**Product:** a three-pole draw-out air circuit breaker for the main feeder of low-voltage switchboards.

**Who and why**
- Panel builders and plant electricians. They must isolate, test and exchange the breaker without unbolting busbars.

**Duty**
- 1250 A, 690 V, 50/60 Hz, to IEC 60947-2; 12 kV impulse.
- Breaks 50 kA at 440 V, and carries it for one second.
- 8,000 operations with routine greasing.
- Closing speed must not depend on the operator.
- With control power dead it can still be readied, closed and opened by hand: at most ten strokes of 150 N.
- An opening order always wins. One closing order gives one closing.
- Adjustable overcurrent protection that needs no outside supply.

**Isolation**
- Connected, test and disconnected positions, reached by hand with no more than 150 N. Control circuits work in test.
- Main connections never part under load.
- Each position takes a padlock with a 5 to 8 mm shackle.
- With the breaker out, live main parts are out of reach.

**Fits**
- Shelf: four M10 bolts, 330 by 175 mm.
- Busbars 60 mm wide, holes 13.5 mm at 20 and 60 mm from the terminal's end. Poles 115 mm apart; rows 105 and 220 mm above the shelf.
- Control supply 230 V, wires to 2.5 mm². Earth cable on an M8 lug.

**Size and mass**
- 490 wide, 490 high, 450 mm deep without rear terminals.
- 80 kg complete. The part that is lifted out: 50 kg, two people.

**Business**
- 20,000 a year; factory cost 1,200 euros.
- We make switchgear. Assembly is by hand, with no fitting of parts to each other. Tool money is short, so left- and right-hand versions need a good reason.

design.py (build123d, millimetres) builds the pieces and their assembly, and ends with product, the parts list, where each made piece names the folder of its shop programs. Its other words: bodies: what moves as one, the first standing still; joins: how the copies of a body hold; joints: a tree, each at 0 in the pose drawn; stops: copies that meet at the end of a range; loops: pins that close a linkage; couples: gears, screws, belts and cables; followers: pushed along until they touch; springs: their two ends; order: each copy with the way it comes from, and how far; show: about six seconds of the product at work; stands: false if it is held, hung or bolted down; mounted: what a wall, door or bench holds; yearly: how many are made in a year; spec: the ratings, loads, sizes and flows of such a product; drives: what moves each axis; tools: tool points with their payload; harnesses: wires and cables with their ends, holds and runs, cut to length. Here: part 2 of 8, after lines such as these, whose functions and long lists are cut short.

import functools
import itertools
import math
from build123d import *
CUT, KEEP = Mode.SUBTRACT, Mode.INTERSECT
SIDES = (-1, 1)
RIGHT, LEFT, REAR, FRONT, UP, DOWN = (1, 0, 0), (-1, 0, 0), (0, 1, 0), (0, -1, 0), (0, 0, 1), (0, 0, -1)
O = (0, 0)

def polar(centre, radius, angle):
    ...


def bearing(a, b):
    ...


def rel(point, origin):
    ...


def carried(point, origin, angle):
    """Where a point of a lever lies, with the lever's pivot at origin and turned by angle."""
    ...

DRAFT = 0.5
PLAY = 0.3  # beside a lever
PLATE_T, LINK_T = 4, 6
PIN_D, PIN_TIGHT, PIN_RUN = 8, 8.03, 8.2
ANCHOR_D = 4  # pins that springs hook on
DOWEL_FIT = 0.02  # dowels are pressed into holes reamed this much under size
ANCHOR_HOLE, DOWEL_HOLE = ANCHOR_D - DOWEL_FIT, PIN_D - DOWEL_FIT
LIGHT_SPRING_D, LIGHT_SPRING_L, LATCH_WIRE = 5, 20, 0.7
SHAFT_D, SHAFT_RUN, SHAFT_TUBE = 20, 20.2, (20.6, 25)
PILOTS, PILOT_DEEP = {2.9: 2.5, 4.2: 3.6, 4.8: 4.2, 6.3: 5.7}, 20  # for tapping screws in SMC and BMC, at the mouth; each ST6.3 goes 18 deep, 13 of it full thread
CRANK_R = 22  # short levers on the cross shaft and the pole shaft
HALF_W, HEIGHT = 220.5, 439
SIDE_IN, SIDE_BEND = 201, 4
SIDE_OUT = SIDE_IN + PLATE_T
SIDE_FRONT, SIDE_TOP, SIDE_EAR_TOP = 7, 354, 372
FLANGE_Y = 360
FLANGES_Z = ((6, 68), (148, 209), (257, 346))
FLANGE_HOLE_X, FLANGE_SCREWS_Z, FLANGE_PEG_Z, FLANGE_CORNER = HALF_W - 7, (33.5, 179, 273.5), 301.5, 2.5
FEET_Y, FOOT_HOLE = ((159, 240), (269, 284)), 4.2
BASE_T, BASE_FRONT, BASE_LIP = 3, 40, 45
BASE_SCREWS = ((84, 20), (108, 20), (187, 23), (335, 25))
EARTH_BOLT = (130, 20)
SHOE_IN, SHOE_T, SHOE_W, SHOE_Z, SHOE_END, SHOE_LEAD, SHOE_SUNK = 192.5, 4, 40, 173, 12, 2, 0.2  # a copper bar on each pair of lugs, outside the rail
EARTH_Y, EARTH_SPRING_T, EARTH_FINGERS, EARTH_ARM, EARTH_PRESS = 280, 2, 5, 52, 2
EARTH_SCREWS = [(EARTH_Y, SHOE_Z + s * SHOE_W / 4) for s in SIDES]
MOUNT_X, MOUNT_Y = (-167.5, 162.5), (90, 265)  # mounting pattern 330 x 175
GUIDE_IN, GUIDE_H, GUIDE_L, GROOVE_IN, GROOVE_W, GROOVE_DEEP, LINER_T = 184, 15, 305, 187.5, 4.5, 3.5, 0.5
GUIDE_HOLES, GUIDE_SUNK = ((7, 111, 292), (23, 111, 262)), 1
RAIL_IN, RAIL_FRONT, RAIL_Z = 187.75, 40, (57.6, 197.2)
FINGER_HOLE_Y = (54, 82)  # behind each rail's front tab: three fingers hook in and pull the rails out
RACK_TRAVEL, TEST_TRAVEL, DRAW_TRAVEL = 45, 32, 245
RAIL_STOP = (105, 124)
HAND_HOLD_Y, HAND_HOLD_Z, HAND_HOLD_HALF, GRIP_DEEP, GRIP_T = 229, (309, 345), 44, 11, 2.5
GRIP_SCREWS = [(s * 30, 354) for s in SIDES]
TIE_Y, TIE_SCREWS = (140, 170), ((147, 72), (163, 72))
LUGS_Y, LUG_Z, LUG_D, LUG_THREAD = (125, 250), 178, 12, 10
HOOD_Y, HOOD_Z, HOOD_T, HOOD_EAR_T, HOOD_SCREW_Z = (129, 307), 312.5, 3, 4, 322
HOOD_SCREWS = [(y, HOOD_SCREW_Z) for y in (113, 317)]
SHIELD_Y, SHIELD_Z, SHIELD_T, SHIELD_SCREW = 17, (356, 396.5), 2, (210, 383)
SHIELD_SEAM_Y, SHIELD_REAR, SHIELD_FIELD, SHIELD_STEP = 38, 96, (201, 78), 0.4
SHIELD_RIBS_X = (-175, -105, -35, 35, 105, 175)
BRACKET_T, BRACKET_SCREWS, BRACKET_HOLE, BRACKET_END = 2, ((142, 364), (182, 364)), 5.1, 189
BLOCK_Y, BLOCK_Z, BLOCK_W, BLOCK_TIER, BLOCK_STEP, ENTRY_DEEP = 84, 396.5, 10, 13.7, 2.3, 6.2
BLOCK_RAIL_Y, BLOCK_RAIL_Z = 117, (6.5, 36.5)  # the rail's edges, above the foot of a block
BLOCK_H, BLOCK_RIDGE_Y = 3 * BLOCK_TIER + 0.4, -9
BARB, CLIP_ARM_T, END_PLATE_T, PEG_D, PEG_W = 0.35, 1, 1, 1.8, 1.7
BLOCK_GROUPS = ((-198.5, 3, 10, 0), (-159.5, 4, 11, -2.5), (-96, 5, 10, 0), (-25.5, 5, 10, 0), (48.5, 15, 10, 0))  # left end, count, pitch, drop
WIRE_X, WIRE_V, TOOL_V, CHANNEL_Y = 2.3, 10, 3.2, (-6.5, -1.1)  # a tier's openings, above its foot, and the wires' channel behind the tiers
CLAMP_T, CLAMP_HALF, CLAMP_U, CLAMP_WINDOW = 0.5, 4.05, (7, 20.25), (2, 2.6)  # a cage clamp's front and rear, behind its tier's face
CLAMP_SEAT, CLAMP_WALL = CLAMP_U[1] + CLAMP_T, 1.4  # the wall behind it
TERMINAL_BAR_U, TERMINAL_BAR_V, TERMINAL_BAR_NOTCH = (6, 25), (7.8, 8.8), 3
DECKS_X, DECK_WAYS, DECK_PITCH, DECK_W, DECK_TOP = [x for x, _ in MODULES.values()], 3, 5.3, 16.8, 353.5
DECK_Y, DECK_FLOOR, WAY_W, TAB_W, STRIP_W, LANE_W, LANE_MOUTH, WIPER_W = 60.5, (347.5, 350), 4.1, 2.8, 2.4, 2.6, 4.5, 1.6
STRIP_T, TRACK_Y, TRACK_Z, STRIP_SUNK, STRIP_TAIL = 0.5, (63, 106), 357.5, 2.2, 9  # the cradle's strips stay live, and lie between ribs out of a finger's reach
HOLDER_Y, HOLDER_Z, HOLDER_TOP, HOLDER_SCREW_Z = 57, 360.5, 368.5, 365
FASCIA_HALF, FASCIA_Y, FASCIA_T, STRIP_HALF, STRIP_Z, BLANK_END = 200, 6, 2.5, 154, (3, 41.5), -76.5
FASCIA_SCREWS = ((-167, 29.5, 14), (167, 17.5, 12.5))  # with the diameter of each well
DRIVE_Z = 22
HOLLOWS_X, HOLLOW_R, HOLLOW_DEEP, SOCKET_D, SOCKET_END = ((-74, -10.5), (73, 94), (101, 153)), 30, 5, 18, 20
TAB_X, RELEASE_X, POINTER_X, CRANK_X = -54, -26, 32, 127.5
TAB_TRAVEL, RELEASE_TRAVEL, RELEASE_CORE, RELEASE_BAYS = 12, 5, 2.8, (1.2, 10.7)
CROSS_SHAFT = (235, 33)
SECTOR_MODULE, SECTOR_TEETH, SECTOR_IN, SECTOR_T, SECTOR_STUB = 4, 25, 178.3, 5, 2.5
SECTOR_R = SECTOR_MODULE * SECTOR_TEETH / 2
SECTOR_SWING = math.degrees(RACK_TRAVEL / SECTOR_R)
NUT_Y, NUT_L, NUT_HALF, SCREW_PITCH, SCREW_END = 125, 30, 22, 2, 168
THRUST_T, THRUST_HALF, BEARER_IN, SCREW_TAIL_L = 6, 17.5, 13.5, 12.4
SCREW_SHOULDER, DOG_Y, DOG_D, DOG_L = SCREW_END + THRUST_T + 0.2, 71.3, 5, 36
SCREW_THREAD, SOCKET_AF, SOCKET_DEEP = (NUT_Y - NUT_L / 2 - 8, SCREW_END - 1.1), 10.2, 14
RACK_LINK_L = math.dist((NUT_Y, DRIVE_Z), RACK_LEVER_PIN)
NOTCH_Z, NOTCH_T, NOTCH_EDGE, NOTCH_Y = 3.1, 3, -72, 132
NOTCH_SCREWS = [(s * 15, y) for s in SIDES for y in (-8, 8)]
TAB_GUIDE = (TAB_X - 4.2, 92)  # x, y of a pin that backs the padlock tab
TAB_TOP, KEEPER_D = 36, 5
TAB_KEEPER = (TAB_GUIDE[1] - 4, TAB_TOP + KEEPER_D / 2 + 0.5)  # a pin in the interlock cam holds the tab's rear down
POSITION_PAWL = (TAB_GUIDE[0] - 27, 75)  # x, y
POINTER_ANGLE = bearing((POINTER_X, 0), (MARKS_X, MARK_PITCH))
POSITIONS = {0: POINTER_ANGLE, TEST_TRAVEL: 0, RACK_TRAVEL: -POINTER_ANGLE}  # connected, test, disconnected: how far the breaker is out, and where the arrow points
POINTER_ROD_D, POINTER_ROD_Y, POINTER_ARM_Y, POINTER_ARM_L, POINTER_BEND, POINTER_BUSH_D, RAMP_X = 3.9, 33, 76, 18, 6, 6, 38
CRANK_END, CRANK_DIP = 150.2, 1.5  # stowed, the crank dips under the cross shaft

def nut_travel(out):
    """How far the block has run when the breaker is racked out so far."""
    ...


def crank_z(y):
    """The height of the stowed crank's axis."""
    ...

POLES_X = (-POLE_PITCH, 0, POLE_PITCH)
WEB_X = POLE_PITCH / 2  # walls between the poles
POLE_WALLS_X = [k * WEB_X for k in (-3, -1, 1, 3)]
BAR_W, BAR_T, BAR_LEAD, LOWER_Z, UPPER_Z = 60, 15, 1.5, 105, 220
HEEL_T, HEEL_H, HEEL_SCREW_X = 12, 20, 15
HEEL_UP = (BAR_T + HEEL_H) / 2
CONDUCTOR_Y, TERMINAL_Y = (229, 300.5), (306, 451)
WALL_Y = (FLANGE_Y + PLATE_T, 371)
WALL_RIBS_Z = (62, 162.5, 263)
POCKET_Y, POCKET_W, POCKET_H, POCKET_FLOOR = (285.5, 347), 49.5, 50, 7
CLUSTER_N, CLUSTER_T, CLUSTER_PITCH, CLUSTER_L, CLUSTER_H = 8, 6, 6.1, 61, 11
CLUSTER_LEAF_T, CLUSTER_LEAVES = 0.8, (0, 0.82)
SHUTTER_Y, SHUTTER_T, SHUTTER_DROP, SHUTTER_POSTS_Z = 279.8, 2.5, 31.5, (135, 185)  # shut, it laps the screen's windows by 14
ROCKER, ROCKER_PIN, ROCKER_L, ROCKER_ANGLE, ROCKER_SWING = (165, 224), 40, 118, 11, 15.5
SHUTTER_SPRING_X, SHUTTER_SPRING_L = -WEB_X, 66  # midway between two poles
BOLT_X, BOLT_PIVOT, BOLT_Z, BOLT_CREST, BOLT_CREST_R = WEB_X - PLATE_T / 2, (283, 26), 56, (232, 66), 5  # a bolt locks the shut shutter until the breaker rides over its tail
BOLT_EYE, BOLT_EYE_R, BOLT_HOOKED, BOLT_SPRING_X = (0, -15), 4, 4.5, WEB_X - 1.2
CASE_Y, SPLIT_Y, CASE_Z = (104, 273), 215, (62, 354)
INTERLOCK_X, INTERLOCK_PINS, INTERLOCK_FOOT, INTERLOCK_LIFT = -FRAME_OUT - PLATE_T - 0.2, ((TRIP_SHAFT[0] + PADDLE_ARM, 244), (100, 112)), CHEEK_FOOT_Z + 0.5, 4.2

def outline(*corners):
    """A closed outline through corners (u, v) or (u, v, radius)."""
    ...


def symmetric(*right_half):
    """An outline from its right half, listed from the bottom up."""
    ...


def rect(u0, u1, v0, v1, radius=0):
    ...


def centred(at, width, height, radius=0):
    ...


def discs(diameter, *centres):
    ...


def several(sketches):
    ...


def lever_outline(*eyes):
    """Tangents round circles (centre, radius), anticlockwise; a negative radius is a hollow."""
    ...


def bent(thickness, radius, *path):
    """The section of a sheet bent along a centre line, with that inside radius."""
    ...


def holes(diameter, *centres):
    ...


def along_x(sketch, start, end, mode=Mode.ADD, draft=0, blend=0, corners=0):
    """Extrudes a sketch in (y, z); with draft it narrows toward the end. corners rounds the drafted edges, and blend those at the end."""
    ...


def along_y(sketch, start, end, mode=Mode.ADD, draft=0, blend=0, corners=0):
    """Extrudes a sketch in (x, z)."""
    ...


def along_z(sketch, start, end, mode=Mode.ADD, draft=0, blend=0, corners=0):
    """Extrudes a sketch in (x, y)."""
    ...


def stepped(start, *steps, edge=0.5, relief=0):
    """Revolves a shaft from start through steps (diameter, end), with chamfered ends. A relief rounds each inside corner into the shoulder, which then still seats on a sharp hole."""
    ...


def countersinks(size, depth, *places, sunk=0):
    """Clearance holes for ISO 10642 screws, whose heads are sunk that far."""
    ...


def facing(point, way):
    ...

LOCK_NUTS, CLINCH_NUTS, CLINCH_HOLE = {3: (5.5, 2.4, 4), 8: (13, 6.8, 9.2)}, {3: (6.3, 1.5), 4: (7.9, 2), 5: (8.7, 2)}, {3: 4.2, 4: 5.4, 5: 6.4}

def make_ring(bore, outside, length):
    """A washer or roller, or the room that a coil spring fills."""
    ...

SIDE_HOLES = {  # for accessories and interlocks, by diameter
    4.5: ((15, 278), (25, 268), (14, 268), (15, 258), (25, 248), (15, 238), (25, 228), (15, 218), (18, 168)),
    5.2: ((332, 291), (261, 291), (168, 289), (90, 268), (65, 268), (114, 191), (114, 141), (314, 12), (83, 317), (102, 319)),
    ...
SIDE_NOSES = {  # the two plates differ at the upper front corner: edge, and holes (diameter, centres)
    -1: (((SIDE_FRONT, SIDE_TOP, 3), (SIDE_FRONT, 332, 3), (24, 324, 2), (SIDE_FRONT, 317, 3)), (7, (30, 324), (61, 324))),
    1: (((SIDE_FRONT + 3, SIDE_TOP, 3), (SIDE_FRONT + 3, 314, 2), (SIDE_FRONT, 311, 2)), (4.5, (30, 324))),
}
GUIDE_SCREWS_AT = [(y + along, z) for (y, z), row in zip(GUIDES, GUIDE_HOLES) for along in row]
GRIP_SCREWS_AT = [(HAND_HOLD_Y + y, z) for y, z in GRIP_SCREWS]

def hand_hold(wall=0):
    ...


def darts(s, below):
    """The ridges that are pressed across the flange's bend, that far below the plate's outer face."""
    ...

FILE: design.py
def flanged_side_plate(s):
    rear, foot, middle, (nose, nose_holes) = FLANGE_Y - SIDE_BEND, PLATE_T + SIDE_BEND, s * (SIDE_IN + PLATE_T / 2), SIDE_NOSES[s]
    edge, tip = s * (HALF_W - 2 * FLANGE_CORNER), s * HALF_W
    with BuildPart() as plate:
        with BuildSketch(mode=Mode.PRIVATE) as web:
            add(outline((SIDE_FRONT, 21, 3), (39.5, 21), (39.5, 35.5), (44, 35.5), (44, 8), (48, 3.5), (59, 3.5), (59, 0), (341, 0), (350, 6), (rear, 6),
                        (rear, FLANGES_Z[2][1]), (300, FLANGES_Z[2][1], 3), (300, SIDE_EAR_TOP, 5), (116, SIDE_EAR_TOP, 3), (116, SIDE_TOP, 2),
                        *nose, (SIDE_FRONT, 147, 2), (15, 147, 2), (15, 154, 2), (27, 154, 2), (27, 73, 4), (SIDE_FRONT, 58, 4)))
            for y0, y1 in FEET_Y:
                add(outline((y0 - 4, 0), (y1 + 4, 0), (y1 + 4, foot + 2, 1.5), (y1, foot + 2, 1.5), (y1, foot), (y0, foot), (y0, foot + 2, 1.5), (y0 - 4, foot + 2, 1.5)), mode=CUT)
            for (_, z0), (z1, _) in zip(FLANGES_Z, FLANGES_Z[1:]):
                add(rect(rear - 2, rear, z0, z1), mode=CUT)
            for window in (
                hand_hold().translate((HAND_HOLD_Y, 0)),
                rect(186, 254, 279, 297, 1), rect(176, 188, 287, 291.5, 1), rect(277, 289, 283, 298, 1), rect(270, 279, 289, 294, 1), rect(305, 315, 288, 294, 1), rect(232, 245, 256, 273, 1),
                outline((121, 259, 1), (157, 259, 1), (157, 295, 17), (121, 295, 17)), rect(111, 123, 264, 271, 1),
                lever_outline(((107, 219), 17), ((98, 243), 2), ((80, 225), 2)),  # lifting eye
                rect(57, 82, 130, 180, 2), rect(62, 78, 62, 97, 2), rect(98, 116, 306, 311, 1), rect(74, 101, 304, 309, 1), rect(333, 338, 199, 207, 1),
                outline((19, 179, 1), (25, 179, 1), (25, 183), (29, 183, 1), (29, 193, 1), (22, 193), (13, 188, 1), (13, 184, 1), (19, 184)),
            ):
                add(window, mode=CUT)
            for diameter, centres in SIDE_HOLES.items():
                holes(diameter, *centres)
            holes(*nose_holes)
            holes(SHAFT_RUN, CROSS_SHAFT)
            holes(PIN_D, ROCKER)
            holes(DOWEL_HOLE, RAIL_STOP)
            holes(6, *BASE_SCREWS, *EARTH_SCREWS)
            holes(5, *GUIDE_SCREWS_AT, *BRACKET_SCREWS)
            holes(4, *HOOD_SCREWS, *GRIP_SCREWS_AT)
        along_x(web.sketch, s * SIDE_IN, s * SIDE_OUT)
        for z0, z1 in FLANGES_Z:
            along_z(bent(PLATE_T, SIDE_BEND, (middle, rear - 1), (middle, FLANGE_Y + PLATE_T / 2), (edge, FLANGE_Y + PLATE_T / 2)), z0, z1)
            along_y(outline((edge, z0), (tip, z0, FLANGE_CORNER), (tip, z1, FLANGE_CORNER), (edge, z1)), FLANGE_Y, WALL_Y[0])
        for y0, y1 in FEET_Y:
            along_y(bent(PLATE_T, SIDE_BEND, (middle, foot + 1), (middle, PLATE_T / 2), (edge, PLATE_T / 2)), y0, y1)
            along_z(outline((edge, y0), (tip, y0, FLANGE_CORNER), (tip, y1, FLANGE_CORNER), (edge, y1)), 0, PLATE_T)
        along_y(several([discs(6, *[(s * FLANGE_HOLE_X, z) for z in (*FLANGE_SCREWS_Z, 329.5)]), discs(PIN_D, (s * FLANGE_HOLE_X, FLANGE_PEG_Z))]), FLANGE_Y, WALL_Y[0], CUT)
        along_z(discs(FOOT_HOLE, (s * (HALF_W - 6), FEET_Y[0][0] + 12)), 0, PLATE_T, CUT)
    return plate.part


def side_plate(s):
    with BuildPart() as plate:
        add(darts(s, 0))
        along_x(rect(0, FLANGE_Y + 1, 0, HEIGHT), s * (SIDE_OUT - 1), s * HALF_W, KEEP)
        add(flanged_side_plate(s))
        add(darts(s, PLATE_T), mode=CUT)
    return plate.part


def make_left_side_plate():
    return side_plate(-1)


def make_right_side_plate():
    return side_plate(1)


def make_hand_grip():  # lines a hand-hold from inside
    (y, z), top = GRIP_SCREWS[1], HAND_HOLD_Z[1]
    with BuildPart() as grip:
        along_x(hand_hold(GRIP_T), 0, -GRIP_DEEP, draft=1, blend=1)
        along_x(rect(-y - 6, y + 6, top - 6, z + 6, 5), 0, -GRIP_T)
        along_x(hand_hold(), 0, -GRIP_DEEP, CUT, 1)
        along_x(discs(4.5, *GRIP_SCREWS), 0, -GRIP_T, CUT)
    return grip.part


def make_earth_spring():  # 64 mm2; its fingers wipe the breaker's shoe with 28 N each, from before the test position on
    foot, crest, root = -EARTH_SPRING_T / 2, SHOE_IN + SHOE_T + EARTH_SPRING_T / 2 - SIDE_IN, -8
    wipe, pitch = root - EARTH_ARM, (SHOE_W + EARTH_SPRING_T) / EARTH_FINGERS
    with BuildPart() as spring:
        along_z(bent(EARTH_SPRING_T, 2 * EARTH_SPRING_T, (foot, -root), (foot, root), (crest, wipe + 1.5), (crest, wipe - 1.5), (crest + 1.6, wipe - 9)), -SHOE_W / 2, SHOE_W / 2)
        slits = [centred((wipe, (k - EARTH_FINGERS / 2) * pitch), 2 * EARTH_ARM - 30, EARTH_SPRING_T) for k in range(1, EARTH_FINGERS)]
        along_x(several([*slits, discs(6.6, *[rel(at, (EARTH_Y, SHOE_Z)) for at in EARTH_SCREWS])]), 0, crest - EARTH_SPRING_T, CUT)
    return spring.part


BOLT_ARM = math.dist(BOLT_PIVOT, BOLT_CREST)
BOLT_SWING = 180 - math.degrees(math.asin((CASE_Z[0] + 0.1 - BOLT_CREST_R - BOLT_PIVOT[1]) / BOLT_ARM)) - bearing(BOLT_PIVOT, BOLT_CREST)
BOLT_EYE_AT = carried(BOLT_EYE, BOLT_PIVOT, BOLT_SWING)
BOLT_ANCHOR = polar(BOLT_EYE_AT, BOLT_HOOKED + SHUTTER_SPRING_L + ANCHOR_D / 2, 183)
ANGLES_AT, ANGLE_TOP = ((CRANK_X, CRANK_END), (SHUTTER_SPRING_X, SHUTTER_Y)), 34
PAWL_EYE = (POSITION_PAWL[0] + 5, POSITION_PAWL[1] + 26)
PAWL_ANCHOR = (PAWL_EYE[0] + LIGHT_SPRING_L + ANCHOR_D / 2, PAWL_EYE[1])


def make_base_plate():
    flat, lip = SIDE_IN - 2 * BASE_T, BASE_FRONT + BASE_T
    with BuildPart() as base:
        with BuildSketch():
            add(symmetric((HALF_W, lip + BASE_T), (HALF_W, 58, 2), (flat - 3, 58, 2), (flat - 3, 70), (flat, 70), (flat, 352), (flat - 3, 352), (flat - 3, FLANGE_Y, 3)))
            with Locations(*[(MOUNT_X[0], y) for y in MOUNT_Y]):
                SlotOverall(22, 11.5, mode=CUT)
            holes(10.5, (MOUNT_X[1], MOUNT_Y[0]))
            holes(11.5, (MOUNT_X[1], MOUNT_Y[1]))
            holes(PIN_D, POSITION_PAWL)
            holes(ANCHOR_HOLE, PAWL_ANCHOR, TAB_GUIDE, (BOLT_SPRING_X, BOLT_ANCHOR[0]))
        extrude(amount=BASE_T)
        along_x(bent(BASE_T, BASE_T, (lip + 5, BASE_T / 2), (lip - BASE_T / 2, BASE_T / 2), (lip - BASE_T / 2, 7)), -HALF_W, HALF_W)
        with BuildSketch(mode=Mode.PRIVATE) as front:
            add(symmetric((HALF_W, 7), (HALF_W, 35, 4), (FASCIA_HALF, 35), (FASCIA_HALF, BASE_LIP, 2)))
            add(several(centred((s * 213.5, 21), 4, 18, 1.5) for s in SIDES), mode=CUT)  # kept off the bend
            add(rect(TAB_X - 2.25, TAB_X + 2.25, 13.8, BASE_LIP), mode=CUT)
            for diameter, x in ((18, 0), (10.3, RELEASE_X), (POINTER_BUSH_D, POINTER_X)):
                holes(diameter, (x, DRIVE_Z))
            holes(22.5, (CRANK_X, crank_z(lip - BASE_T / 2)))
            holes(CLINCH_HOLE[5], *FASCIA_SCREWS)
        along_y(front.sketch, BASE_FRONT, lip)
        for s in SIDES:
            middle = s * (SIDE_IN - BASE_T / 2)
            along_y(bent(BASE_T, BASE_T, (s * (flat - 1), BASE_T / 2), (middle, BASE_T / 2), (middle, 34)), 70, 352)
            along_x(several([discs(6.6, *BASE_SCREWS), discs(9, EARTH_BOLT), centred(CROSS_SHAFT, 28, 26, 8)]), s * flat, s * SIDE_IN, CUT)
    return base.part


def make_angle_bracket():  # one carries the stowed crank, the other the shutter's spring
    with BuildPart() as bracket:
        along_x(bent(BASE_T, BASE_T, (22, BASE_T / 2), (BASE_T / 2, BASE_T / 2), (BASE_T / 2, ANGLE_TOP - BASE_T)), -17, 17)
        along_y(several([discs(12, (0, crank_z(CRANK_END + BASE_T / 2) - BASE_T)), discs(3, (0, ANGLE_TOP - BASE_T - 5))]), 0, BASE_T, CUT)
    return bracket.part


def make_rail_guide():
    wide, lip = SIDE_IN - GUIDE_IN, GROOVE_IN - GUIDE_IN
    with BuildPart() as guide:
        with BuildSketch(Plane.XZ):
            add(rect(0, wide, -GUIDE_H / 2, GUIDE_H / 2, 0.5))
            add(several(centred((lip + GROOVE_W / 2, s * GUIDE_H / 2), GROOVE_W, 2 * GROOVE_DEEP) for s in SIDES), mode=CUT)
        extrude(amount=-GUIDE_L)
        countersinks(5, wide, *[facing((0, y, 0), LEFT) for y in sorted({*GUIDE_HOLES[0], *GUIDE_HOLES[1]})], sunk=GUIDE_SUNK)
    return guide.part


@functools.cache
def make_rail_liner():  # the rails slide on it under the drawn-out breaker's overhang
    with BuildPart() as liner:
        along_y(centred(O, PLATE_T, LINER_T), 0, GUIDE_L)
    return liner.part


RAIL_PIN = (RAIL_STOP[0] + DRAW_TRAVEL + PIN_D, RAIL_STOP[1])


def rail(s):
    slot, middle, grip = LUG_D / 2 + 0.1, s * (RAIL_IN + PLATE_T / 2), (82, 141)
    with BuildPart() as plate:
        with BuildSketch(mode=Mode.PRIVATE) as web:
            add(rect(RAIL_FRONT + 10, WALL_Y[0], *RAIL_Z, 3))
            for y in LUGS_Y:  # the lugs drop in at the front of each slot
                front = y - RACK_TRAVEL - slot
                add(outline((front, LUG_Z - slot, 6), (y + slot, LUG_Z - slot, 6), (y + slot, LUG_Z + slot, 6), (front + 13, LUG_Z + slot, 2), (front + 15, RAIL_Z[1]), (front - 2, RAIL_Z[1]), (front, LUG_Z + slot)), mode=CUT)
            add(rect(*FINGER_HOLE_Y, *grip, 8), mode=CUT)
            holes(DOWEL_HOLE, RAIL_PIN)
            holes(4, *TIE_SCREWS)
        along_x(web.sketch, s * RAIL_IN, s * (RAIL_IN + PLATE_T))
        along_z(bent(PLATE_T, SIDE_BEND, (middle, RAIL_FRONT + 11), (middle, RAIL_FRONT + PLATE_T / 2), (s * (SIDE_IN - 1.2), RAIL_FRONT + PLATE_T / 2)), *grip)
    return plate.part


def make_left_rail():
    return rail(-1)


def make_right_rail():
    return rail(1)


def make_rail_tie():  # keeps the rails in step
    half = ((GUIDE_IN - 11, 57), (GUIDE_IN - 5, 62.5), (RAIL_IN - BRACKET_T / 2, 62.5), (RAIL_IN - BRACKET_T / 2, 77.5))
    with BuildPart() as tie:
        along_y(bent(BRACKET_T, BRACKET_T, *[(-x, z) for x, z in reversed(half)], *half), *TIE_Y)
        along_x(discs(4.5, *TIE_SCREWS), -RAIL_IN, RAIL_IN, CUT)
    return tie.part


# ---------------------------------------------------------------- cradle: top


HOOD_HAND_HOLD = ((157, HOOD_Z), (268, HOOD_Z), (265, 344.5), (262.5, 344.5), (262, 341), (161, 341), (160.5, 344.5), (158, 344.5))
HOOD_MOUTH = ((SIDE_OUT + 1.5, HOOD_Z), (SIDE_OUT + 0.7, 394), (195.5, 394), (195, 360))
HOOD_VENT = ((SIDE_OUT + 1.5, HOOD_Z), (SIDE_OUT + 0.5, 424))  # gas leaves rearward


def make_arc_hood():
    front, rear = HOOD_Y
    with BuildPart() as hood:
        along_z(rect(-HALF_W, HALF_W, front, rear), HOOD_Z, HEIGHT, draft=DRAFT)
        fillet(hood.edges().filter_by_position(Axis.Z, HOOD_Z + 1, HEIGHT + 1), 4)
        along_z(rect(HOOD_T - HALF_W, HALF_W - HOOD_T, front + HOOD_T, rear - HOOD_T), HOOD_Z, HEIGHT - HOOD_T, CUT, DRAFT)
        for s in SIDES:
            across = sorted((s * SIDE_OUT, s * (SIDE_OUT + HOOD_EAR_T)))
            for y0, y1, end in ((101, front + 1, HOOD_Z), (101, front + 1, 333), (107, front + 1.5, 372.5), (rear - 1, rear + 18, HOOD_Z), (rear - 1, rear + 18, 333)):  # ears
                along_z(rect(*across, y0, y1), HOOD_SCREW_Z, end, draft=DRAFT)
            along_x(discs(4.5, *HOOD_SCREWS), *across, CUT)
            along_z(centred((s * WEB_X, (front + rear) / 2), 3, rear - front - 5), HEIGHT - HOOD_T, CASE_Z[1] + 1.5, draft=DRAFT)  # barriers between the poles
        along_x(outline(*HOOD_HAND_HOLD), -HALF_W, HALF_W, CUT)
        along_y(symmetric(*HOOD_MOUTH), front, front + 2 * HOOD_T, CUT)
        along_y(symmetric(*HOOD_VENT), rear - 2 * HOOD_T, rear, CUT)
    return hood.part


def make_terminal_shield():
    (low, top), (x, z), (field, edge), back = SHIELD_Z, SHIELD_SCREW, SHIELD_FIELD, SHIELD_Y + SHIELD_T
    fall = (SHIELD_REAR - SHIELD_SEAM_Y) * math.tan(math.radians(DRAFT)) + 2 * SHIELD_STEP
    under = top - 2 * SHIELD_STEP - SHIELD_T
    with BuildPart() as shield:
        along_y(symmetric((HALF_W - fall, low, 7), (HALF_W - fall, top - fall)), SHIELD_SEAM_Y, SHIELD_Y, draft=DRAFT)
        fillet(shield.faces().sort_by(Axis.Y)[0].edges().sort_by(Axis.Z)[-1], SHIELD_T + 1)
        along_y(rect(-HALF_W, HALF_W, low, top), SHIELD_REAR, SHIELD_SEAM_Y, draft=DRAFT)
        along_y(rect(-field, field, top - SHIELD_STEP, top + 1), SHIELD_REAR, SHIELD_SEAM_Y, CUT, -DRAFT)  # field for the terminals' legend
        along_y(rect(-HALF_W - 5, HALF_W + 5, low - 5, under, 2), SHIELD_REAR, back, CUT, DRAFT, 1)
        along_y(rect(1 - field, field - 1, low, top + 1), edge, SHIELD_REAR, CUT, -DRAFT)
        with BuildPart():  # gussets
            along_y(several(rect(u - 0.65, u + 0.65, low + 12, under) for u in SHIELD_RIBS_X), back, SHIELD_SEAM_Y, draft=DRAFT)
            along_x(outline((back, low + 20), (SHIELD_SEAM_Y - 4, under), (back, under)), -HALF_W, HALF_W, KEEP)
        with BuildSketch(Plane.XZ.offset(-SHIELD_Y)):  # keyholes
            for s in SIDES:
                add(discs(9.5, (s * x, z - 7)))
                add(centred((s * x, z - 2), 4.5, 8.5, 2.2))
        extrude(amount=-SHIELD_T, mode=CUT)
    return shield.part


def shield_bracket(s):
    middle, front = s * (SIDE_IN - 1.5 * BRACKET_T), SHIELD_Y + SHIELD_T
    with BuildPart() as bracket:
        along_z(bent(BRACKET_T, 2, (middle, BRACKET_END), (middle, front + BRACKET_T / 2), (s * 218, front + BRACKET_T / 2)), 358, 392)
        along_y(rect(*sorted((s * (SIDE_IN + 1), s * (SIDE_OUT + 2))), SIDE_TOP + 0.1, 358), front, front + BRACKET_T)  # stands on the side plate and sets the shield's height
        along_y(discs(CLINCH_HOLE[4], (s * SHIELD_SCREW[0], SHIELD_SCREW[1])), front, front + BRACKET_T, CUT)
        along_x(discs(BRACKET_HOLE, *BRACKET_SCREWS), middle - BRACKET_T, middle + BRACKET_T, CUT)
    return bracket.part


def make_left_shield_bracket():
    return shield_bracket(-1)


def make_right_shield_bracket():
    return shield_bracket(1)


BLOCKS_AT = [(x + BLOCK_W / 2 + k * pitch, BLOCK_Z + drop) for x, count, pitch, drop in BLOCK_GROUPS for k in range(count)]
LAST_BLOCKS = list(itertools.accumulate(count for _, count, _, _ in BLOCK_GROUPS))


def make_terminal_rail():
    low, top, end, web = BLOCK_Z + BLOCK_RAIL_Z[0] - 4, BLOCK_Z + BLOCK_RAIL_Z[1] + 1.5, SIDE_IN - BRACKET_T / 2, BLOCK_RAIL_Y + BRACKET_T / 2
    with BuildPart() as rail_:
        along_z(bent(BRACKET_T, 1, (-end, 127), (-end, web), (end, web), (end, 127)), low, top)
        for s in SIDES:
            with BuildSketch(mode=Mode.PRIVATE) as leg:
                add(outline((120, 358, 2), (BRACKET_END, 358, 2), (BRACKET_END, 392, 2), (127, 392, 1), (127, low), (120, low)))
                holes(BRACKET_HOLE, *BRACKET_SCREWS)
            along_x(leg.sketch, s * (SIDE_IN - BRACKET_T), s * SIDE_IN)
        with BuildSketch(mode=Mode.PRIVATE) as lobes:  # carry the strip holders
            for x in DECKS_X:
                add(rect(x - 12, x + 12, HOLDER_Z, low + 3, 2))
            holes(3.2, *[(x, HOLDER_SCREW_Z) for x in DECKS_X])
        along_y(lobes.sketch, BLOCK_RAIL_Y, BLOCK_RAIL_Y + BRACKET_T)
        notches = [centred((x, z + edge + s * 2.25), 6.4, 4.5) for x, z in BLOCKS_AT for s, edge in zip(SIDES, BLOCK_RAIL_Z)]
        along_y(several(notches), BLOCK_RAIL_Y, BLOCK_RAIL_Y + BRACKET_T, CUT)
    return rail_.part


def tier(k):
    """Front and foot of a terminal block's tier, counted from the bottom."""
    return BLOCK_Y - BLOCK_RAIL_Y - (2 - k) * BLOCK_STEP, k * BLOCK_TIER


def wire_entries(front, foot):
    """Two funnels lead wires into each tier, over two openings for the screwdriver."""
    with BuildPart() as entries:
        along_y(discs(3.4, *[(s * WIRE_X, foot + WIRE_V) for s in SIDES]), front, front + ENTRY_DEEP, draft=5)
        along_y(several(centred((s * WIRE_X, foot + TOOL_V), 3.2, 3.4) for s in SIDES), front, front + ENTRY_DEEP)
    return entries.part


BLOCK_PEGS = [(y, foot - 0.2) for (front, foot), rear in zip(map(tier, (1, 2)), (-9.3, -8.3)) for y in (front + 1.8, rear)]


def block_outline():
    steps = [corner for k in range(3) for corner in (tier(k), (tier(k)[0], BLOCK_H if k == 2 else tier(k + 1)[1], 0.6))]
    return outline(*steps, (BLOCK_RIDGE_Y, BLOCK_H, 1), (0, BLOCK_H - 3), O)


def make_terminal_block():
    half, (low, high), (channel, back), ridge = BLOCK_W / 2 - 0.05, BLOCK_RAIL_Z, CHANNEL_Y, BLOCK_RIDGE_Y
    rooms = []
    face, stop, seat, wall, floor, roof = TERMINAL_BAR_U[0] - 0.04, TERMINAL_BAR_U[0] + 10, CLAMP_SEAT, CLAMP_WALL, 1.3, 12.5
    under, over = TERMINAL_BAR_V[0] - 0.04, TERMINAL_BAR_V[1] + 0.04
    for front, foot in map(tier, range(3)):  # the bar is pressed into a slot in the rear wall; a rib stops the wire, and the roof the opened clamp
        room = ((channel - front, 2), (seat + wall, 2), (seat + wall, under), (seat, under), (seat, floor), (face, floor), (face, 5.8), (1.25, 5.8), (1.25, 7.4), (face, 7.4), (face, roof),
                (stop, roof), (stop, over), (stop + wall, over), (stop + wall, roof), (seat, roof), (seat, over), (seat + wall, over), (seat + wall, 11.6), (channel - front, 11.6))
        rooms += [(front + u, foot + v) for u, v in room]
    with BuildPart() as block:
        along_x(block_outline(), half, -half, draft=DRAFT)
        along_x(outline((ridge - 2.2, BLOCK_H - 0.5), (ridge + 1, BLOCK_H - 0.5), (ridge - 1, BLOCK_H + 1), (ridge - 2.2, BLOCK_H + 1)), half, 2 - half, draft=DRAFT)  # a screwdriver prises it off the rail here
        for s, edge in zip(SIDES, (low, high)):  # clip arms for the rail
            along_x(outline((-0.5, edge), (2.1, edge), (2.1, edge - s * BARB), (2.6, edge - s * BARB), (4.5, edge + s * 0.3), (4.5, edge + s * CLIP_ARM_T), (-0.5, edge + s * CLIP_ARM_T)), -3, 3)
        along_x(outline((channel, -1), *rooms[:-1], (back, BLOCK_H - 4.2), (back, -1)), half, -CLAMP_HALF, CUT, DRAFT)  # for the clamps and their wires
        along_x(several(centred(at, PEG_W, PEG_W) for at in BLOCK_PEGS), half, -CLAMP_HALF, CUT, DRAFT)
        for front, foot in map(tier, range(3)):  # the slot's floor stands in a notch of the bar, against the wires' push and pull
            along_x(rect(front + seat, front + seat + wall, foot + under - 1, foot + over + 1), -CLAMP_HALF, TERMINAL_BAR_NOTCH - CLAMP_HALF)
            add(wire_entries(front, foot), mode=CUT)
    return block.part


def make_end_plate():  # closes the open side of the last block in a group
    with BuildPart() as plate:
        along_x(block_outline(), 0, END_PLATE_T)
        along_x(several(centred(at, PEG_W + 0.08, PEG_W + 0.08) for at in BLOCK_PEGS), 0, -2.5, draft=DRAFT)
        chamfer(plate.edges().group_by(Axis.X)[0], 0.3)
    return plate.part


def make_terminal_bar():  # a tongue for each of two wires to 2.5 mm2
    (tip, end), tongue = TERMINAL_BAR_U, CLAMP_WINDOW[0] / 2 - 0.1
    inner, outer, root = WIRE_X - tongue, WIRE_X + tongue, tip + 2.8
    with BuildPart() as bar:
        along_z(symmetric((inner, root), (inner, tip), (outer, tip), (outer, root), (CLAMP_HALF, root), (CLAMP_HALF, end)), *TERMINAL_BAR_V)
        along_z(rect(-CLAMP_HALF, TERMINAL_BAR_NOTCH - CLAMP_HALF, CLAMP_SEAT, CLAMP_SEAT + CLAMP_WALL), *TERMINAL_BAR_V, CUT)
    return bar.part


def make_terminal_clamp():  # twin cage clamp: a screwdriver under one knee lifts that leg's window over the bar, and the window's edge then pulls the wire down on it
    (front, rear), (under, over), (wide, high) = CLAMP_U, TERMINAL_BAR_V, CLAMP_WINDOW
    back = under - CLAMP_T / 2
    with BuildPart() as clamp:
        along_x(bent(CLAMP_T, 4 * CLAMP_T, (front + 2, back), (rear, back), (rear, 2.9), (front, 1.9), (front, over + 1)), -CLAMP_HALF, CLAMP_HALF)
        along_z(centred(O, 2 * (2 * WIRE_X - CLAMP_HALF), 4 * rear), 0, over + 1, CUT)
        along_z(rect(-CLAMP_HALF, CLAMP_HALF, front + 2, front + 5), under - CLAMP_T, under)
        along_y(several(centred((s * WIRE_X, over - high / 2), wide, high) for s in SIDES), front - CLAMP_T, front + CLAMP_T, CUT)
    return clamp.part


WAYS_X = [(k - (DECK_WAYS - 1) / 2) * DECK_PITCH for k in range(DECK_WAYS)]


def lanes(wide, front, rear):
    return several(rect(x - wide / 2, x + wide / 2, front, rear) for x in WAYS_X)

def make_strip_holder():  # its ledge lies under the terminal rail's edge
    half, low, (front, tail), back = DECK_W / 2, TRACK_Z - STRIP_SUNK, TRACK_Y, BLOCK_RAIL_Y + BRACKET_T
    with BuildPart() as holder:
        for end in (low, HOLDER_TOP):
            along_z(rect(-half, half, HOLDER_Y, back), HOLDER_Z, end, draft=DRAFT)
        along_x(outline((HOLDER_Y, low), (back, low), (back, HOLDER_Z), (BLOCK_RAIL_Y, HOLDER_Z), (BLOCK_RAIL_Y, HOLDER_TOP), (tail - 10, HOLDER_TOP), (HOLDER_Y, HOLDER_Z + 1)), -half, half, KEEP)
        along_z(lanes(WAY_W, HOLDER_Y - 1, tail + 3), HOLDER_Z, HOLDER_TOP, CUT, -DRAFT)
        along_z(several(rect(x - WAY_W / 2 + 0.3, x + WAY_W / 2 - 0.3, tail + 4.5, BLOCK_RAIL_Y - 2) for x in WAYS_X[::2]), HOLDER_Z, HOLDER_TOP, CUT, -DRAFT)
        funnel = symmetric((LANE_MOUTH / 2, HOLDER_Y), (LANE_W / 2, front - 0.2))  # centres the wiper, and leads it over the strip's free end
        along_z(several(funnel.translate((x, 0)) for x in WAYS_X), TRACK_Z - 0.2, low, CUT)
        along_z(lanes(LANE_W, front - 0.2, back + 1), TRACK_Z + STRIP_T, low, CUT)
        along_z(lanes(LANE_W, tail - 1.4, tail + STRIP_T / 2), TRACK_Z + 1.4, low, CUT)
        along_z(several(centred((x, tail), STRIP_W - 0.08, STRIP_T - 0.08) for x in WAYS_X), low, HOLDER_Z, CUT)
        along_y(discs(2.3, (0, HOLDER_SCREW_Z)), BLOCK_RAIL_Y, BLOCK_RAIL_Y - 6, CUT)
    return holder.part


def barbs(wide, shoulder, way):
    """They spring past the far edge of a contact's slot, and keep it from backing out."""
    return symmetric((wide / 2 + 0.3, shoulder), (wide / 2 + 0.3, shoulder + 0.5 * way), (wide / 2, shoulder + 1.8 * way))


def make_contact_strip():
    (front, tail), face = TRACK_Y, TRACK_Z + STRIP_T / 2
    with BuildPart() as strip:
        along_x(bent(STRIP_T, 2 * STRIP_T, (front, face), (tail, face), (tail, TRACK_Z + STRIP_TAIL)), -STRIP_W / 2, STRIP_W / 2)
        along_y(barbs(STRIP_W, HOLDER_Z + 0.1, 1), tail - STRIP_T / 2, tail + STRIP_T / 2)
    return strip.part


# ---------------------------------------------------------------- cradle: main contacts and shutter

BARS_AT = [(x, z) for x in POLES_X for z in (LOWER_Z, UPPER_Z)]
POSTS_AT = [(s * WEB_X, z) for s in SIDES for z in SHUTTER_POSTS_Z]
WALL_SCREWS_AT = [(s * FLANGE_HOLE_X, z) for s in SIDES for z in FLANGE_SCREWS_Z]


def make_rear_wall():
    (mouth, floor), (front, back) = POCKET_Y, WALL_Y
    with BuildPart() as wall:
        along_y(rect(-HALF_W, HALF_W, 6, 323, 2), front, back, draft=1)
        along_y(several(centred((x, z), 104, high) for x in POLES_X for z, high in ((38, 48), (162.5, 36), (287, 52))), back, back - 3, CUT, 2, corners=4)
        along_y(several(centred(at, 74, 68) for at in BARS_AT), front, floor, draft=DRAFT, corners=4)
        along_y(several(centred(at, 71, POCKET_H + 9) for at in BARS_AT), floor, mouth, draft=DRAFT, corners=4)
        along_y(several(centred(at, 14, 14) for at in POSTS_AT), front, floor, draft=1, corners=4)
        along_y(several(centred(at, 12.8, 12.8) for at in POSTS_AT), floor, mouth, draft=DRAFT, corners=5.5)
        along_y(discs(PIN_D - 0.3, *[(s * FLANGE_HOLE_X, FLANGE_PEG_Z) for s in SIDES]), front, FLANGE_Y, draft=3)  # pegs locate it on the flanges
        along_y(several(rect(x - 2, x + 2, 12, 317) for x in POLE_WALLS_X), front, floor + 3, draft=1, corners=1.5)  # ribs stiffen it and lengthen the creepage paths
        along_y(several(centred((0, z), 2 * POLE_WALLS_X[-1], 4) for z in WALL_RIBS_Z), front, floor + 6, draft=1)
        along_y(several(centred(at, POCKET_W, POCKET_H) for at in BARS_AT), floor, mouth, CUT, -DRAFT)
        along_y(several(centred(at, BAR_W + 2, BAR_T + 2) for at in BARS_AT), floor, mouth, CUT, -DRAFT)
        along_y(several(centred(at, BAR_W + 2, 57) for at in BARS_AT), floor + POCKET_FLOOR, back, CUT, -1)
        along_y(several(centred(at, BAR_W + 0.4, BAR_T + 0.4) for at in BARS_AT), floor, back, CUT, -DRAFT)
        along_y(discs(PILOTS[4.2], *POSTS_AT), mouth, mouth + 14, CUT)
        along_y(discs(6.6, *WALL_SCREWS_AT, *[(s * FLANGE_HOLE_X, z) for s in SIDES for z in (96, 237)]), front, back, CUT)
        countersinks(6, POCKET_FLOOR, *[facing((x + s * HEEL_SCREW_X, floor, z + HEEL_UP), FRONT) for x, z in BARS_AT for s in SIDES])
    return wall.part


def bar_section(length, nose):
    """A bar seen from the side, with a lead-in for the cluster at the end that lies at nose."""
    tail, back = length - nose, nose + math.copysign(BAR_LEAD / math.tan(math.radians(30)), length / 2 - nose)
    return outline((tail, -BAR_T / 2), (back, -BAR_T / 2), (nose, BAR_LEAD - BAR_T / 2), (nose, BAR_T / 2 - BAR_LEAD), (back, BAR_T / 2), (tail, BAR_T / 2))


def make_rear_terminal():
    length = TERMINAL_Y[1] - TERMINAL_Y[0]
    with BuildPart() as terminal:
        along_x(bar_section(length, 0), -BAR_W / 2, BAR_W / 2)
        along_z(discs(13.5, (0, length - 20), (0, length - 60)), -BAR_T, BAR_T, CUT)  # bar end 60, DIN 43673
    return terminal.part


def make_heel_block():
    with BuildPart() as heel:
        with BuildSketch(Plane.XZ):
            Rectangle(BAR_W, HEEL_H)
            holes(6, *[(s * HEEL_SCREW_X, 0) for s in SIDES])
        extrude(amount=-HEEL_T)
    return heel.part


def make_cluster_finger():  # with the breaker out, its belly rests on the terminal and keeps the jaw open
    half = CLUSTER_L / 2
    with BuildPart() as finger:
        along_z(symmetric((half - 9, 0.6), (half - 5.5, 0), (half - 3.2, 0), (half - 1, 1), (half, 2.3), (half, CLUSTER_H - 2, 2), (8, CLUSTER_H)), 0, CLUSTER_T)
    return finger.part


def make_cluster_spring():  # bowed comb; a pack of two puts 45 N on each finger
    rise, half = (POCKET_H - BAR_T) / 2 - CLUSTER_H - CLUSTER_LEAVES[-1] - CLUSTER_LEAF_T / 2, CLUSTER_L / 2 - 0.5
    lean = 2 * half * math.tan(math.radians(DRAFT))
    with BuildPart() as leaf:
        along_x(bent(CLUSTER_LEAF_T, 4, (-half, rise + lean), (-4, CLUSTER_LEAF_T / 2), (4, CLUSTER_LEAF_T / 2), (half, rise)), 0.25 - POCKET_W / 2, POCKET_W / 2 - 0.25)
        along_z(several(centred(((k - CLUSTER_N / 2) * CLUSTER_PITCH, -9), 1.4, CLUSTER_L) for k in range(1, CLUSTER_N)), 0, 8, CUT)
    return leaf.part


def make_shutter_screen():
    with BuildPart() as screen:
        with BuildSketch():
            add(rect(-160, 160, 62, 262, 5))
            add(several(centred(at, BAR_W + 3, BAR_T + 2, 1) for at in BARS_AT), mode=CUT)
            add(centred((SHUTTER_SPRING_X, ANGLE_TOP), 10, 2 * SHUTTER_SPRING_L + 14, 3), mode=CUT)
            holes(4.5, *POSTS_AT)
        extrude(amount=3)
    return screen.part


ROCKER_TIP = polar(ROCKER, ROCKER_L, ROCKER_ANGLE)


def make_shutter():
    ear = ROCKER_TIP[1] + 5
    with BuildPart() as shutter:
        with BuildSketch():
            add(symmetric((160, 78, 5), (160, ear, 3), (SIDE_IN - 0.5, ear), (SIDE_IN - 0.5, ear + 22.5, 4)))
            add(several(centred(at, BAR_W + 4, BAR_T + 3, 1) for at in BARS_AT), mode=CUT)
            add(several(rect(x - 4.1, x + 4.1, z - 4.1, z + SHUTTER_DROP + 4, 4) for x, z in POSTS_AT), mode=CUT)
            add(centred((SHUTTER_SPRING_X, ANGLE_TOP), 8, 2 * SHUTTER_SPRING_L, 0.8), mode=CUT)
            holes(3, (SHUTTER_SPRING_X, ANGLE_TOP + SHUTTER_SPRING_L + 4))
            holes(8, (WEB_X, BOLT_Z + SHUTTER_DROP))
        extrude(amount=SHUTTER_T)
    return shutter.part


def make_shutter_rocker():
    with BuildPart() as rocker:
        with BuildSketch():
            add(lever_outline((O, 10), ((ROCKER_L, 0), 5)))
            holes(PIN_RUN, O)
            holes(DOWEL_HOLE, (ROCKER_PIN, 0))
        extrude(amount=PLATE_T)
    return rocker.part


def make_shutter_bolt():
    (crest, top), face, nose = BOLT_CREST, SHUTTER_Y - 0.1, SHUTTER_Y + SHUTTER_T + 1
    eye, elbow = carried(BOLT_EYE, BOLT_PIVOT, 0), (face - 12, BOLT_Z - 5)
    with BuildSketch() as section:
        add(lever_outline((BOLT_PIVOT, BOLT_EYE_R + 0.5), (eye, BOLT_EYE_R)))
        add(lever_outline((BOLT_PIVOT, 9), (elbow, 6)))
        add(lever_outline((elbow, 7), ((crest, top - 3), 5)))
        add(lever_outline((BOLT_CREST, BOLT_CREST_R), ((crest - 46, top - 9), 3), ((crest, top - 4), BOLT_CREST_R)))
        add(outline((elbow[0], BOLT_Z - 9), (face, BOLT_Z - 9, 1), (face, BOLT_Z - 3), (nose, BOLT_Z - 3, 1), (nose, BOLT_Z + 1.5, 1), (elbow[0], BOLT_Z + 1.5)))
    return flat_piece(PLATE_T, section.sketch, (PIN_RUN, BOLT_PIVOT), (3, eye), origin=BOLT_PIVOT)


def make_bolt_post():
    z = BOLT_PIVOT[1]
    return flat_piece(PLATE_T, symmetric((16, BASE_T), (8, z + 10, 5)), (PIN_D, (0, z)))


# ---------------------------------------------------------------- cradle: racking drive and fascia


def make_racking_screw():  # M16; takes the crank's 10 mm hexagon, and an M8 nut behind the thrust plate
    with BuildPart() as screw:
        stepped(9, (15.95, BASE_FRONT + 8), (16, SCREW_THREAD[0] - 5), (13, SCREW_THREAD[0]), (16, SCREW_THREAD[1]), (9.95, SCREW_SHOULDER), (8, SCREW_SHOULDER + SCREW_TAIL_L))
        with BuildSketch(Plane.XY.offset(9)):
            RegularPolygon(SOCKET_AF / 2, 6, major_radius=False)
        extrude(amount=SOCKET_DEEP, mode=CUT)
        along_z(discs(SOCKET_AF - 0.2, O), 9, 9 + SOCKET_DEEP + 3, CUT)  # room for the broach's chips
        along_x(discs(DOG_D - DOWEL_FIT, (0, DOG_Y)), -8, 8, CUT)
    return screw.part


def make_thrust_plate():  # takes the screw's thrust both ways
    return flat_piece(THRUST_T, symmetric((THRUST_HALF, BASE_T), (THRUST_HALF, CROSS_SHAFT[1] + 7, 3)), (12, (0, DRIVE_Z)))


def make_shaft_bearer():  # two brace the middle of the cross shaft against the thrust plate
    (y, z), front, slot = CROSS_SHAFT, SCREW_END + THRUST_T, SHAFT_D / 2 + PLAY
    swing = [polar(CROSS_SHAFT, CRANK_R, k * (SECTOR_SWING / 2 + 3) - 90) for k in (-1, 0, 1)]
    with BuildPart() as bearer:
        with BuildSketch():
            add(outline((front, BASE_T), (y + 30, BASE_T), (y + 22, z + 7, 3), (y + slot, z + 7, 2), (y + slot, z - slot, 10), (y - slot, z - slot, 10), (y - slot, z + 4, 2), (front, z + 4)))
            SlotArc(Edge.make_three_point_arc(*swing), PIN_D + 1.2, mode=CUT)
            add(rect(y - 10.5, y + 10.5, 0, z - CRANK_R), mode=CUT)
        extrude(amount=PLATE_T)
    return bearer.part


def make_travelling_block():
    floor = NOTCH_Z + NOTCH_T - DRIVE_Z
    with BuildPart() as block:
        with BuildSketch(Plane.XZ):
            add(rect(-NUT_HALF, NUT_HALF, floor, floor + 30))
            holes(16, O)
        extrude(amount=NUT_L / 2, both=True)
        for s in SIDES:
            along_x(discs(DOWEL_HOLE, O), s * NUT_HALF, s * (NUT_HALF - 11.5), CUT)
        along_z(discs(3, *NOTCH_SCREWS), floor, floor + 8.5, CUT)
    return block.part


def make_racking_link():
    with BuildPart() as link:
        with BuildSketch():
            add(lever_outline((O, 7.5), ((RACK_LINK_L, 0), 7.5)))
            holes(PIN_RUN, O)
            holes(DOWEL_HOLE, (RACK_LINK_L, 0))
        extrude(amount=PLATE_T)
    return link.part


def crank_lever(hole, hub, thickness):
    with BuildPart() as lever:
        with BuildSketch():
            add(lever_outline((O, hub), ((CRANK_R, 0), 7.5)))
            holes(SHAFT_D + 0.1, O)
            holes(hole, (CRANK_R, 0))
        extrude(amount=thickness)
    return lever.part


def make_racking_lever():
    return crank_lever(PIN_RUN, 15, PLATE_T)


def make_cross_shaft():
    with BuildPart() as shaft:
        along_z(discs(SHAFT_D, O), -SIDE_OUT, SIDE_OUT)
    return shaft.part


def make_shaft_sleeve():
    return make_ring(*SHAFT_TUBE, SIDE_IN - SECTOR_IN - SECTOR_T - 0.2)


def make_racking_sector():  # four involute teeth; at the disconnected position the last lets the rack go, which leaves over the stubbed one next to it
    base, root, tip, pitch = SECTOR_R * math.cos(math.radians(20)), SECTOR_R - 1.25 * SECTOR_MODULE, SECTOR_R + SECTOR_MODULE, 360 / SECTOR_TEETH

    def involute(radius):
        return math.degrees(math.tan(math.acos(base / radius)) - math.acos(base / radius))

    with BuildPart() as sector:
        with BuildSketch():
            add(lever_outline((O, 16), (polar(O, 60, 3.5 * pitch), 1), (polar(O, 60, 7.5 * pitch), 1)))
            Circle(root, mode=KEEP)
            for k in range(4, 8):
                radii = [base + (tip - SECTOR_STUB * (k == 5) - base) * step / 4 for step in range(5)]
                half = [pitch / 4 - 0.1 + involute(SECTOR_R) - involute(r) for r in radii]
                with BuildLine():
                    flanks = [[polar(O, r, k * pitch + s * a) for r, a in zip(radii, half)] for s in SIDES]
                    for flank in flanks:
                        Spline(*flank)
                    Line(flanks[0][-1], flanks[1][-1])
                    Polyline(flanks[0][0], *[polar(O, root - 1, k * pitch + s * half[0]) for s in SIDES], flanks[1][0])
                make_face()
            holes(SHAFT_D + 0.1, O)
        extrude(amount=SECTOR_T)
    return sector.part


def pointer_slot():
    """It holds the pointer's arm from above and below, and is the wider the more aslant the arm passes through."""
    radius, axis, slope = POINTER_ROD_D / 2 + 0.1, DRIVE_Z - NOTCH_Z, math.tan(math.radians(POINTER_ANGLE))
    aslant = POINTER_ROD_D / 2 * (math.hypot(1, slope) - 1)
    near, far = (RAMP_X - POINTER_X) * slope - aslant, (RAMP_X + NOTCH_T - POINTER_X) * slope + aslant
    connected, test, out = (POINTER_ARM_Y - nut_travel(travel) for travel in POSITIONS)
    with BuildSketch() as slot:
        for y, s in ((connected, 1), (out, -1)):
            add(lever_outline(((test, axis), radius), ((y, axis + s * near), radius), ((y, axis + s * far), radius)))
        add(rect(connected, connected + 10, axis + near - radius, axis + far + radius))
    return slot.sketch


def make_notch_plate():  # a notch for each position, and the slot that turns the pointer both ways
    front, rear, high = POINTER_ARM_Y - nut_travel(RACK_TRAVEL) - 8, POINTER_ARM_Y + 6, 33
    with BuildPart() as plate:
        with BuildSketch():
            add(outline((16, front, 2), (RAMP_X - 2, front), (RAMP_X - 2, rear), (RAMP_X - 5, rear + 3), (RAMP_X - 5, NOTCH_Y + 8, 3), (NOTCH_EDGE, NOTCH_Y + 8, 2), (NOTCH_EDGE, 106, 2), (16, 106, 3)))
            add(several(centred((NOTCH_EDGE, NOTCH_Y - nut_travel(out)), 7, 3) for out in POSITIONS), mode=CUT)
        extrude(amount=NOTCH_T)
        along_y(bent(NOTCH_T, 1.5, (RAMP_X - 3, NOTCH_T / 2), (RAMP_X + NOTCH_T / 2, NOTCH_T / 2), (RAMP_X + NOTCH_T / 2, high)), front, rear)
        along_x(pointer_slot(), RAMP_X, RAMP_X + NOTCH_T, CUT)
        countersinks(3, NOTCH_T, *[facing((x, NUT_Y + y, 0), DOWN) for x, y in NOTCH_SCREWS])
    return plate.part


def make_interlock_cam():
    middle, back, foot, top = INTERLOCK_X + PLATE_T / 2, BASE_FRONT + BASE_T, INTERLOCK_PINS[1][0], INTERLOCK_FOOT + INTERLOCK_LIFT
    with BuildPart() as cam:
        along_z(bent(BASE_T, BASE_T, (middle, foot + 2), (middle, back + BASE_T / 2), (middle + 26, back + BASE_T / 2)), 31, top)
        along_x(outline((back, 31), (foot + 2, 31), (foot + 2, top - 7), (foot - 6.5, top), (foot - TEST_TRAVEL + 8, top), (foot - TEST_TRAVEL - 5, BASE_LIP), (back, BASE_LIP)), middle - BASE_T, 0, KEEP)
        along_x(discs(KEEPER_D - DOWEL_FIT, TAB_KEEPER), middle - BASE_T, middle + BASE_T, CUT)
    return cam.part


def make_position_pawl():  # its tooth only feels the notches; as it drops, its arm slides under the screw's dog and stops the crank
    tooth, reach, arm = NOTCH_Y - POSITION_PAWL[1], NOTCH_EDGE + 3.5 - POSITION_PAWL[0], 14 - POSITION_PAWL[0]
    side, tip = rel((TAB_X + 2.2, TAB_GUIDE[1] + 3.5), POSITION_PAWL)
    with BuildPart() as pawl:
        with BuildSketch():
            add(outline((-5, -5), (arm, -5, 1), (arm, 5, 2), (side + 9, 5, 2), (side + 6, tip, 3), (side, tip, 1), (side, 5, 2), (5, 5),
                        (5, tooth - 4), (reach - 4, tooth - 0.9), (reach, tooth - 0.9), (reach, tooth + 0.5), (reach - 4, tooth + 0.9), (5, tooth + 4), (-5, tooth + 4, 3)))
            Circle(9)
            holes(PIN_RUN, O)
            holes(3, (1, PAWL_EYE[1] - POSITION_PAWL[1]))
        extrude(amount=PLATE_T)
    return pawl.part


def make_release_button():
    collar, end, toe, (first, pitch) = BASE_FRONT + BASE_T, POSITION_PAWL[1] - 5, 3.4 - DRIVE_Z, RELEASE_BAYS
    with BuildPart() as button:
        revolve(outline((0, -1), (5, -1, 0.6), (5, collar), (6.2, collar), (6.2, collar + 2), (0, collar + 2.3)), Axis.Y)
        along_x(outline((collar, -3.4), (collar + 10, -3.8), (end, -11), (end, toe), (end - 8, toe), (collar, -9)), -1.75, 1.75)  # leg that pushes the pawl
        along_z(several(rect(-RELEASE_CORE, RELEASE_CORE, first + k * pitch, first + (k + 1) * pitch - 1.4, 2.6) for k in range(4)), -5, RELEASE_CORE, CUT, 1, 2.3)  # cored from below
    return button.part


def make_padlock_tab():  # for shackles of 5 to 8
    stop, toe, heel = BASE_FRONT + BASE_T + TAB_TRAVEL, TAB_GUIDE[1] + TAB_TRAVEL - 3.8, TAB_GUIDE[1] + TAB_TRAVEL + 1.5
    with BuildPart() as tab:
        with BuildSketch():  # over the last half of its pull, its foot stands between the pawl's finger and a pin
            add(outline((-1, 6, 0.8), (BASE_FRONT, 6), (BASE_FRONT, 14), (stop, 14), (stop, 8), (stop + 5, 8), (stop + 9, 14), (toe - 6, 14), (toe, 8), (toe, 3.5), (heel, 3.5),
                        (heel, TAB_TOP, 3), (-1, TAB_TOP, 0.8)))
            add(rect(TAB_TRAVEL - 3.5, TAB_TRAVEL + HOLLOW_DEEP, 10, 32, 3.5), mode=CUT)
        extrude(amount=4)
    return tab.part


def make_pointer_rod():
    way = Vector(math.cos(math.radians(POINTER_ANGLE)), 0, math.sin(math.radians(POINTER_ANGLE)))
    with BuildPart() as rod:
        with BuildLine() as path:
            FilletPolyline((0, POINTER_ROD_Y, 0), (0, POINTER_ARM_Y, 0), Vector(0, POINTER_ARM_Y, 0) + way * POINTER_ARM_L, radius=POINTER_BEND)
        with BuildSketch(Plane.XZ.offset(-POINTER_ROD_Y)):
            Circle(POINTER_ROD_D / 2)
        sweep(path=path.line)
    return rod.part
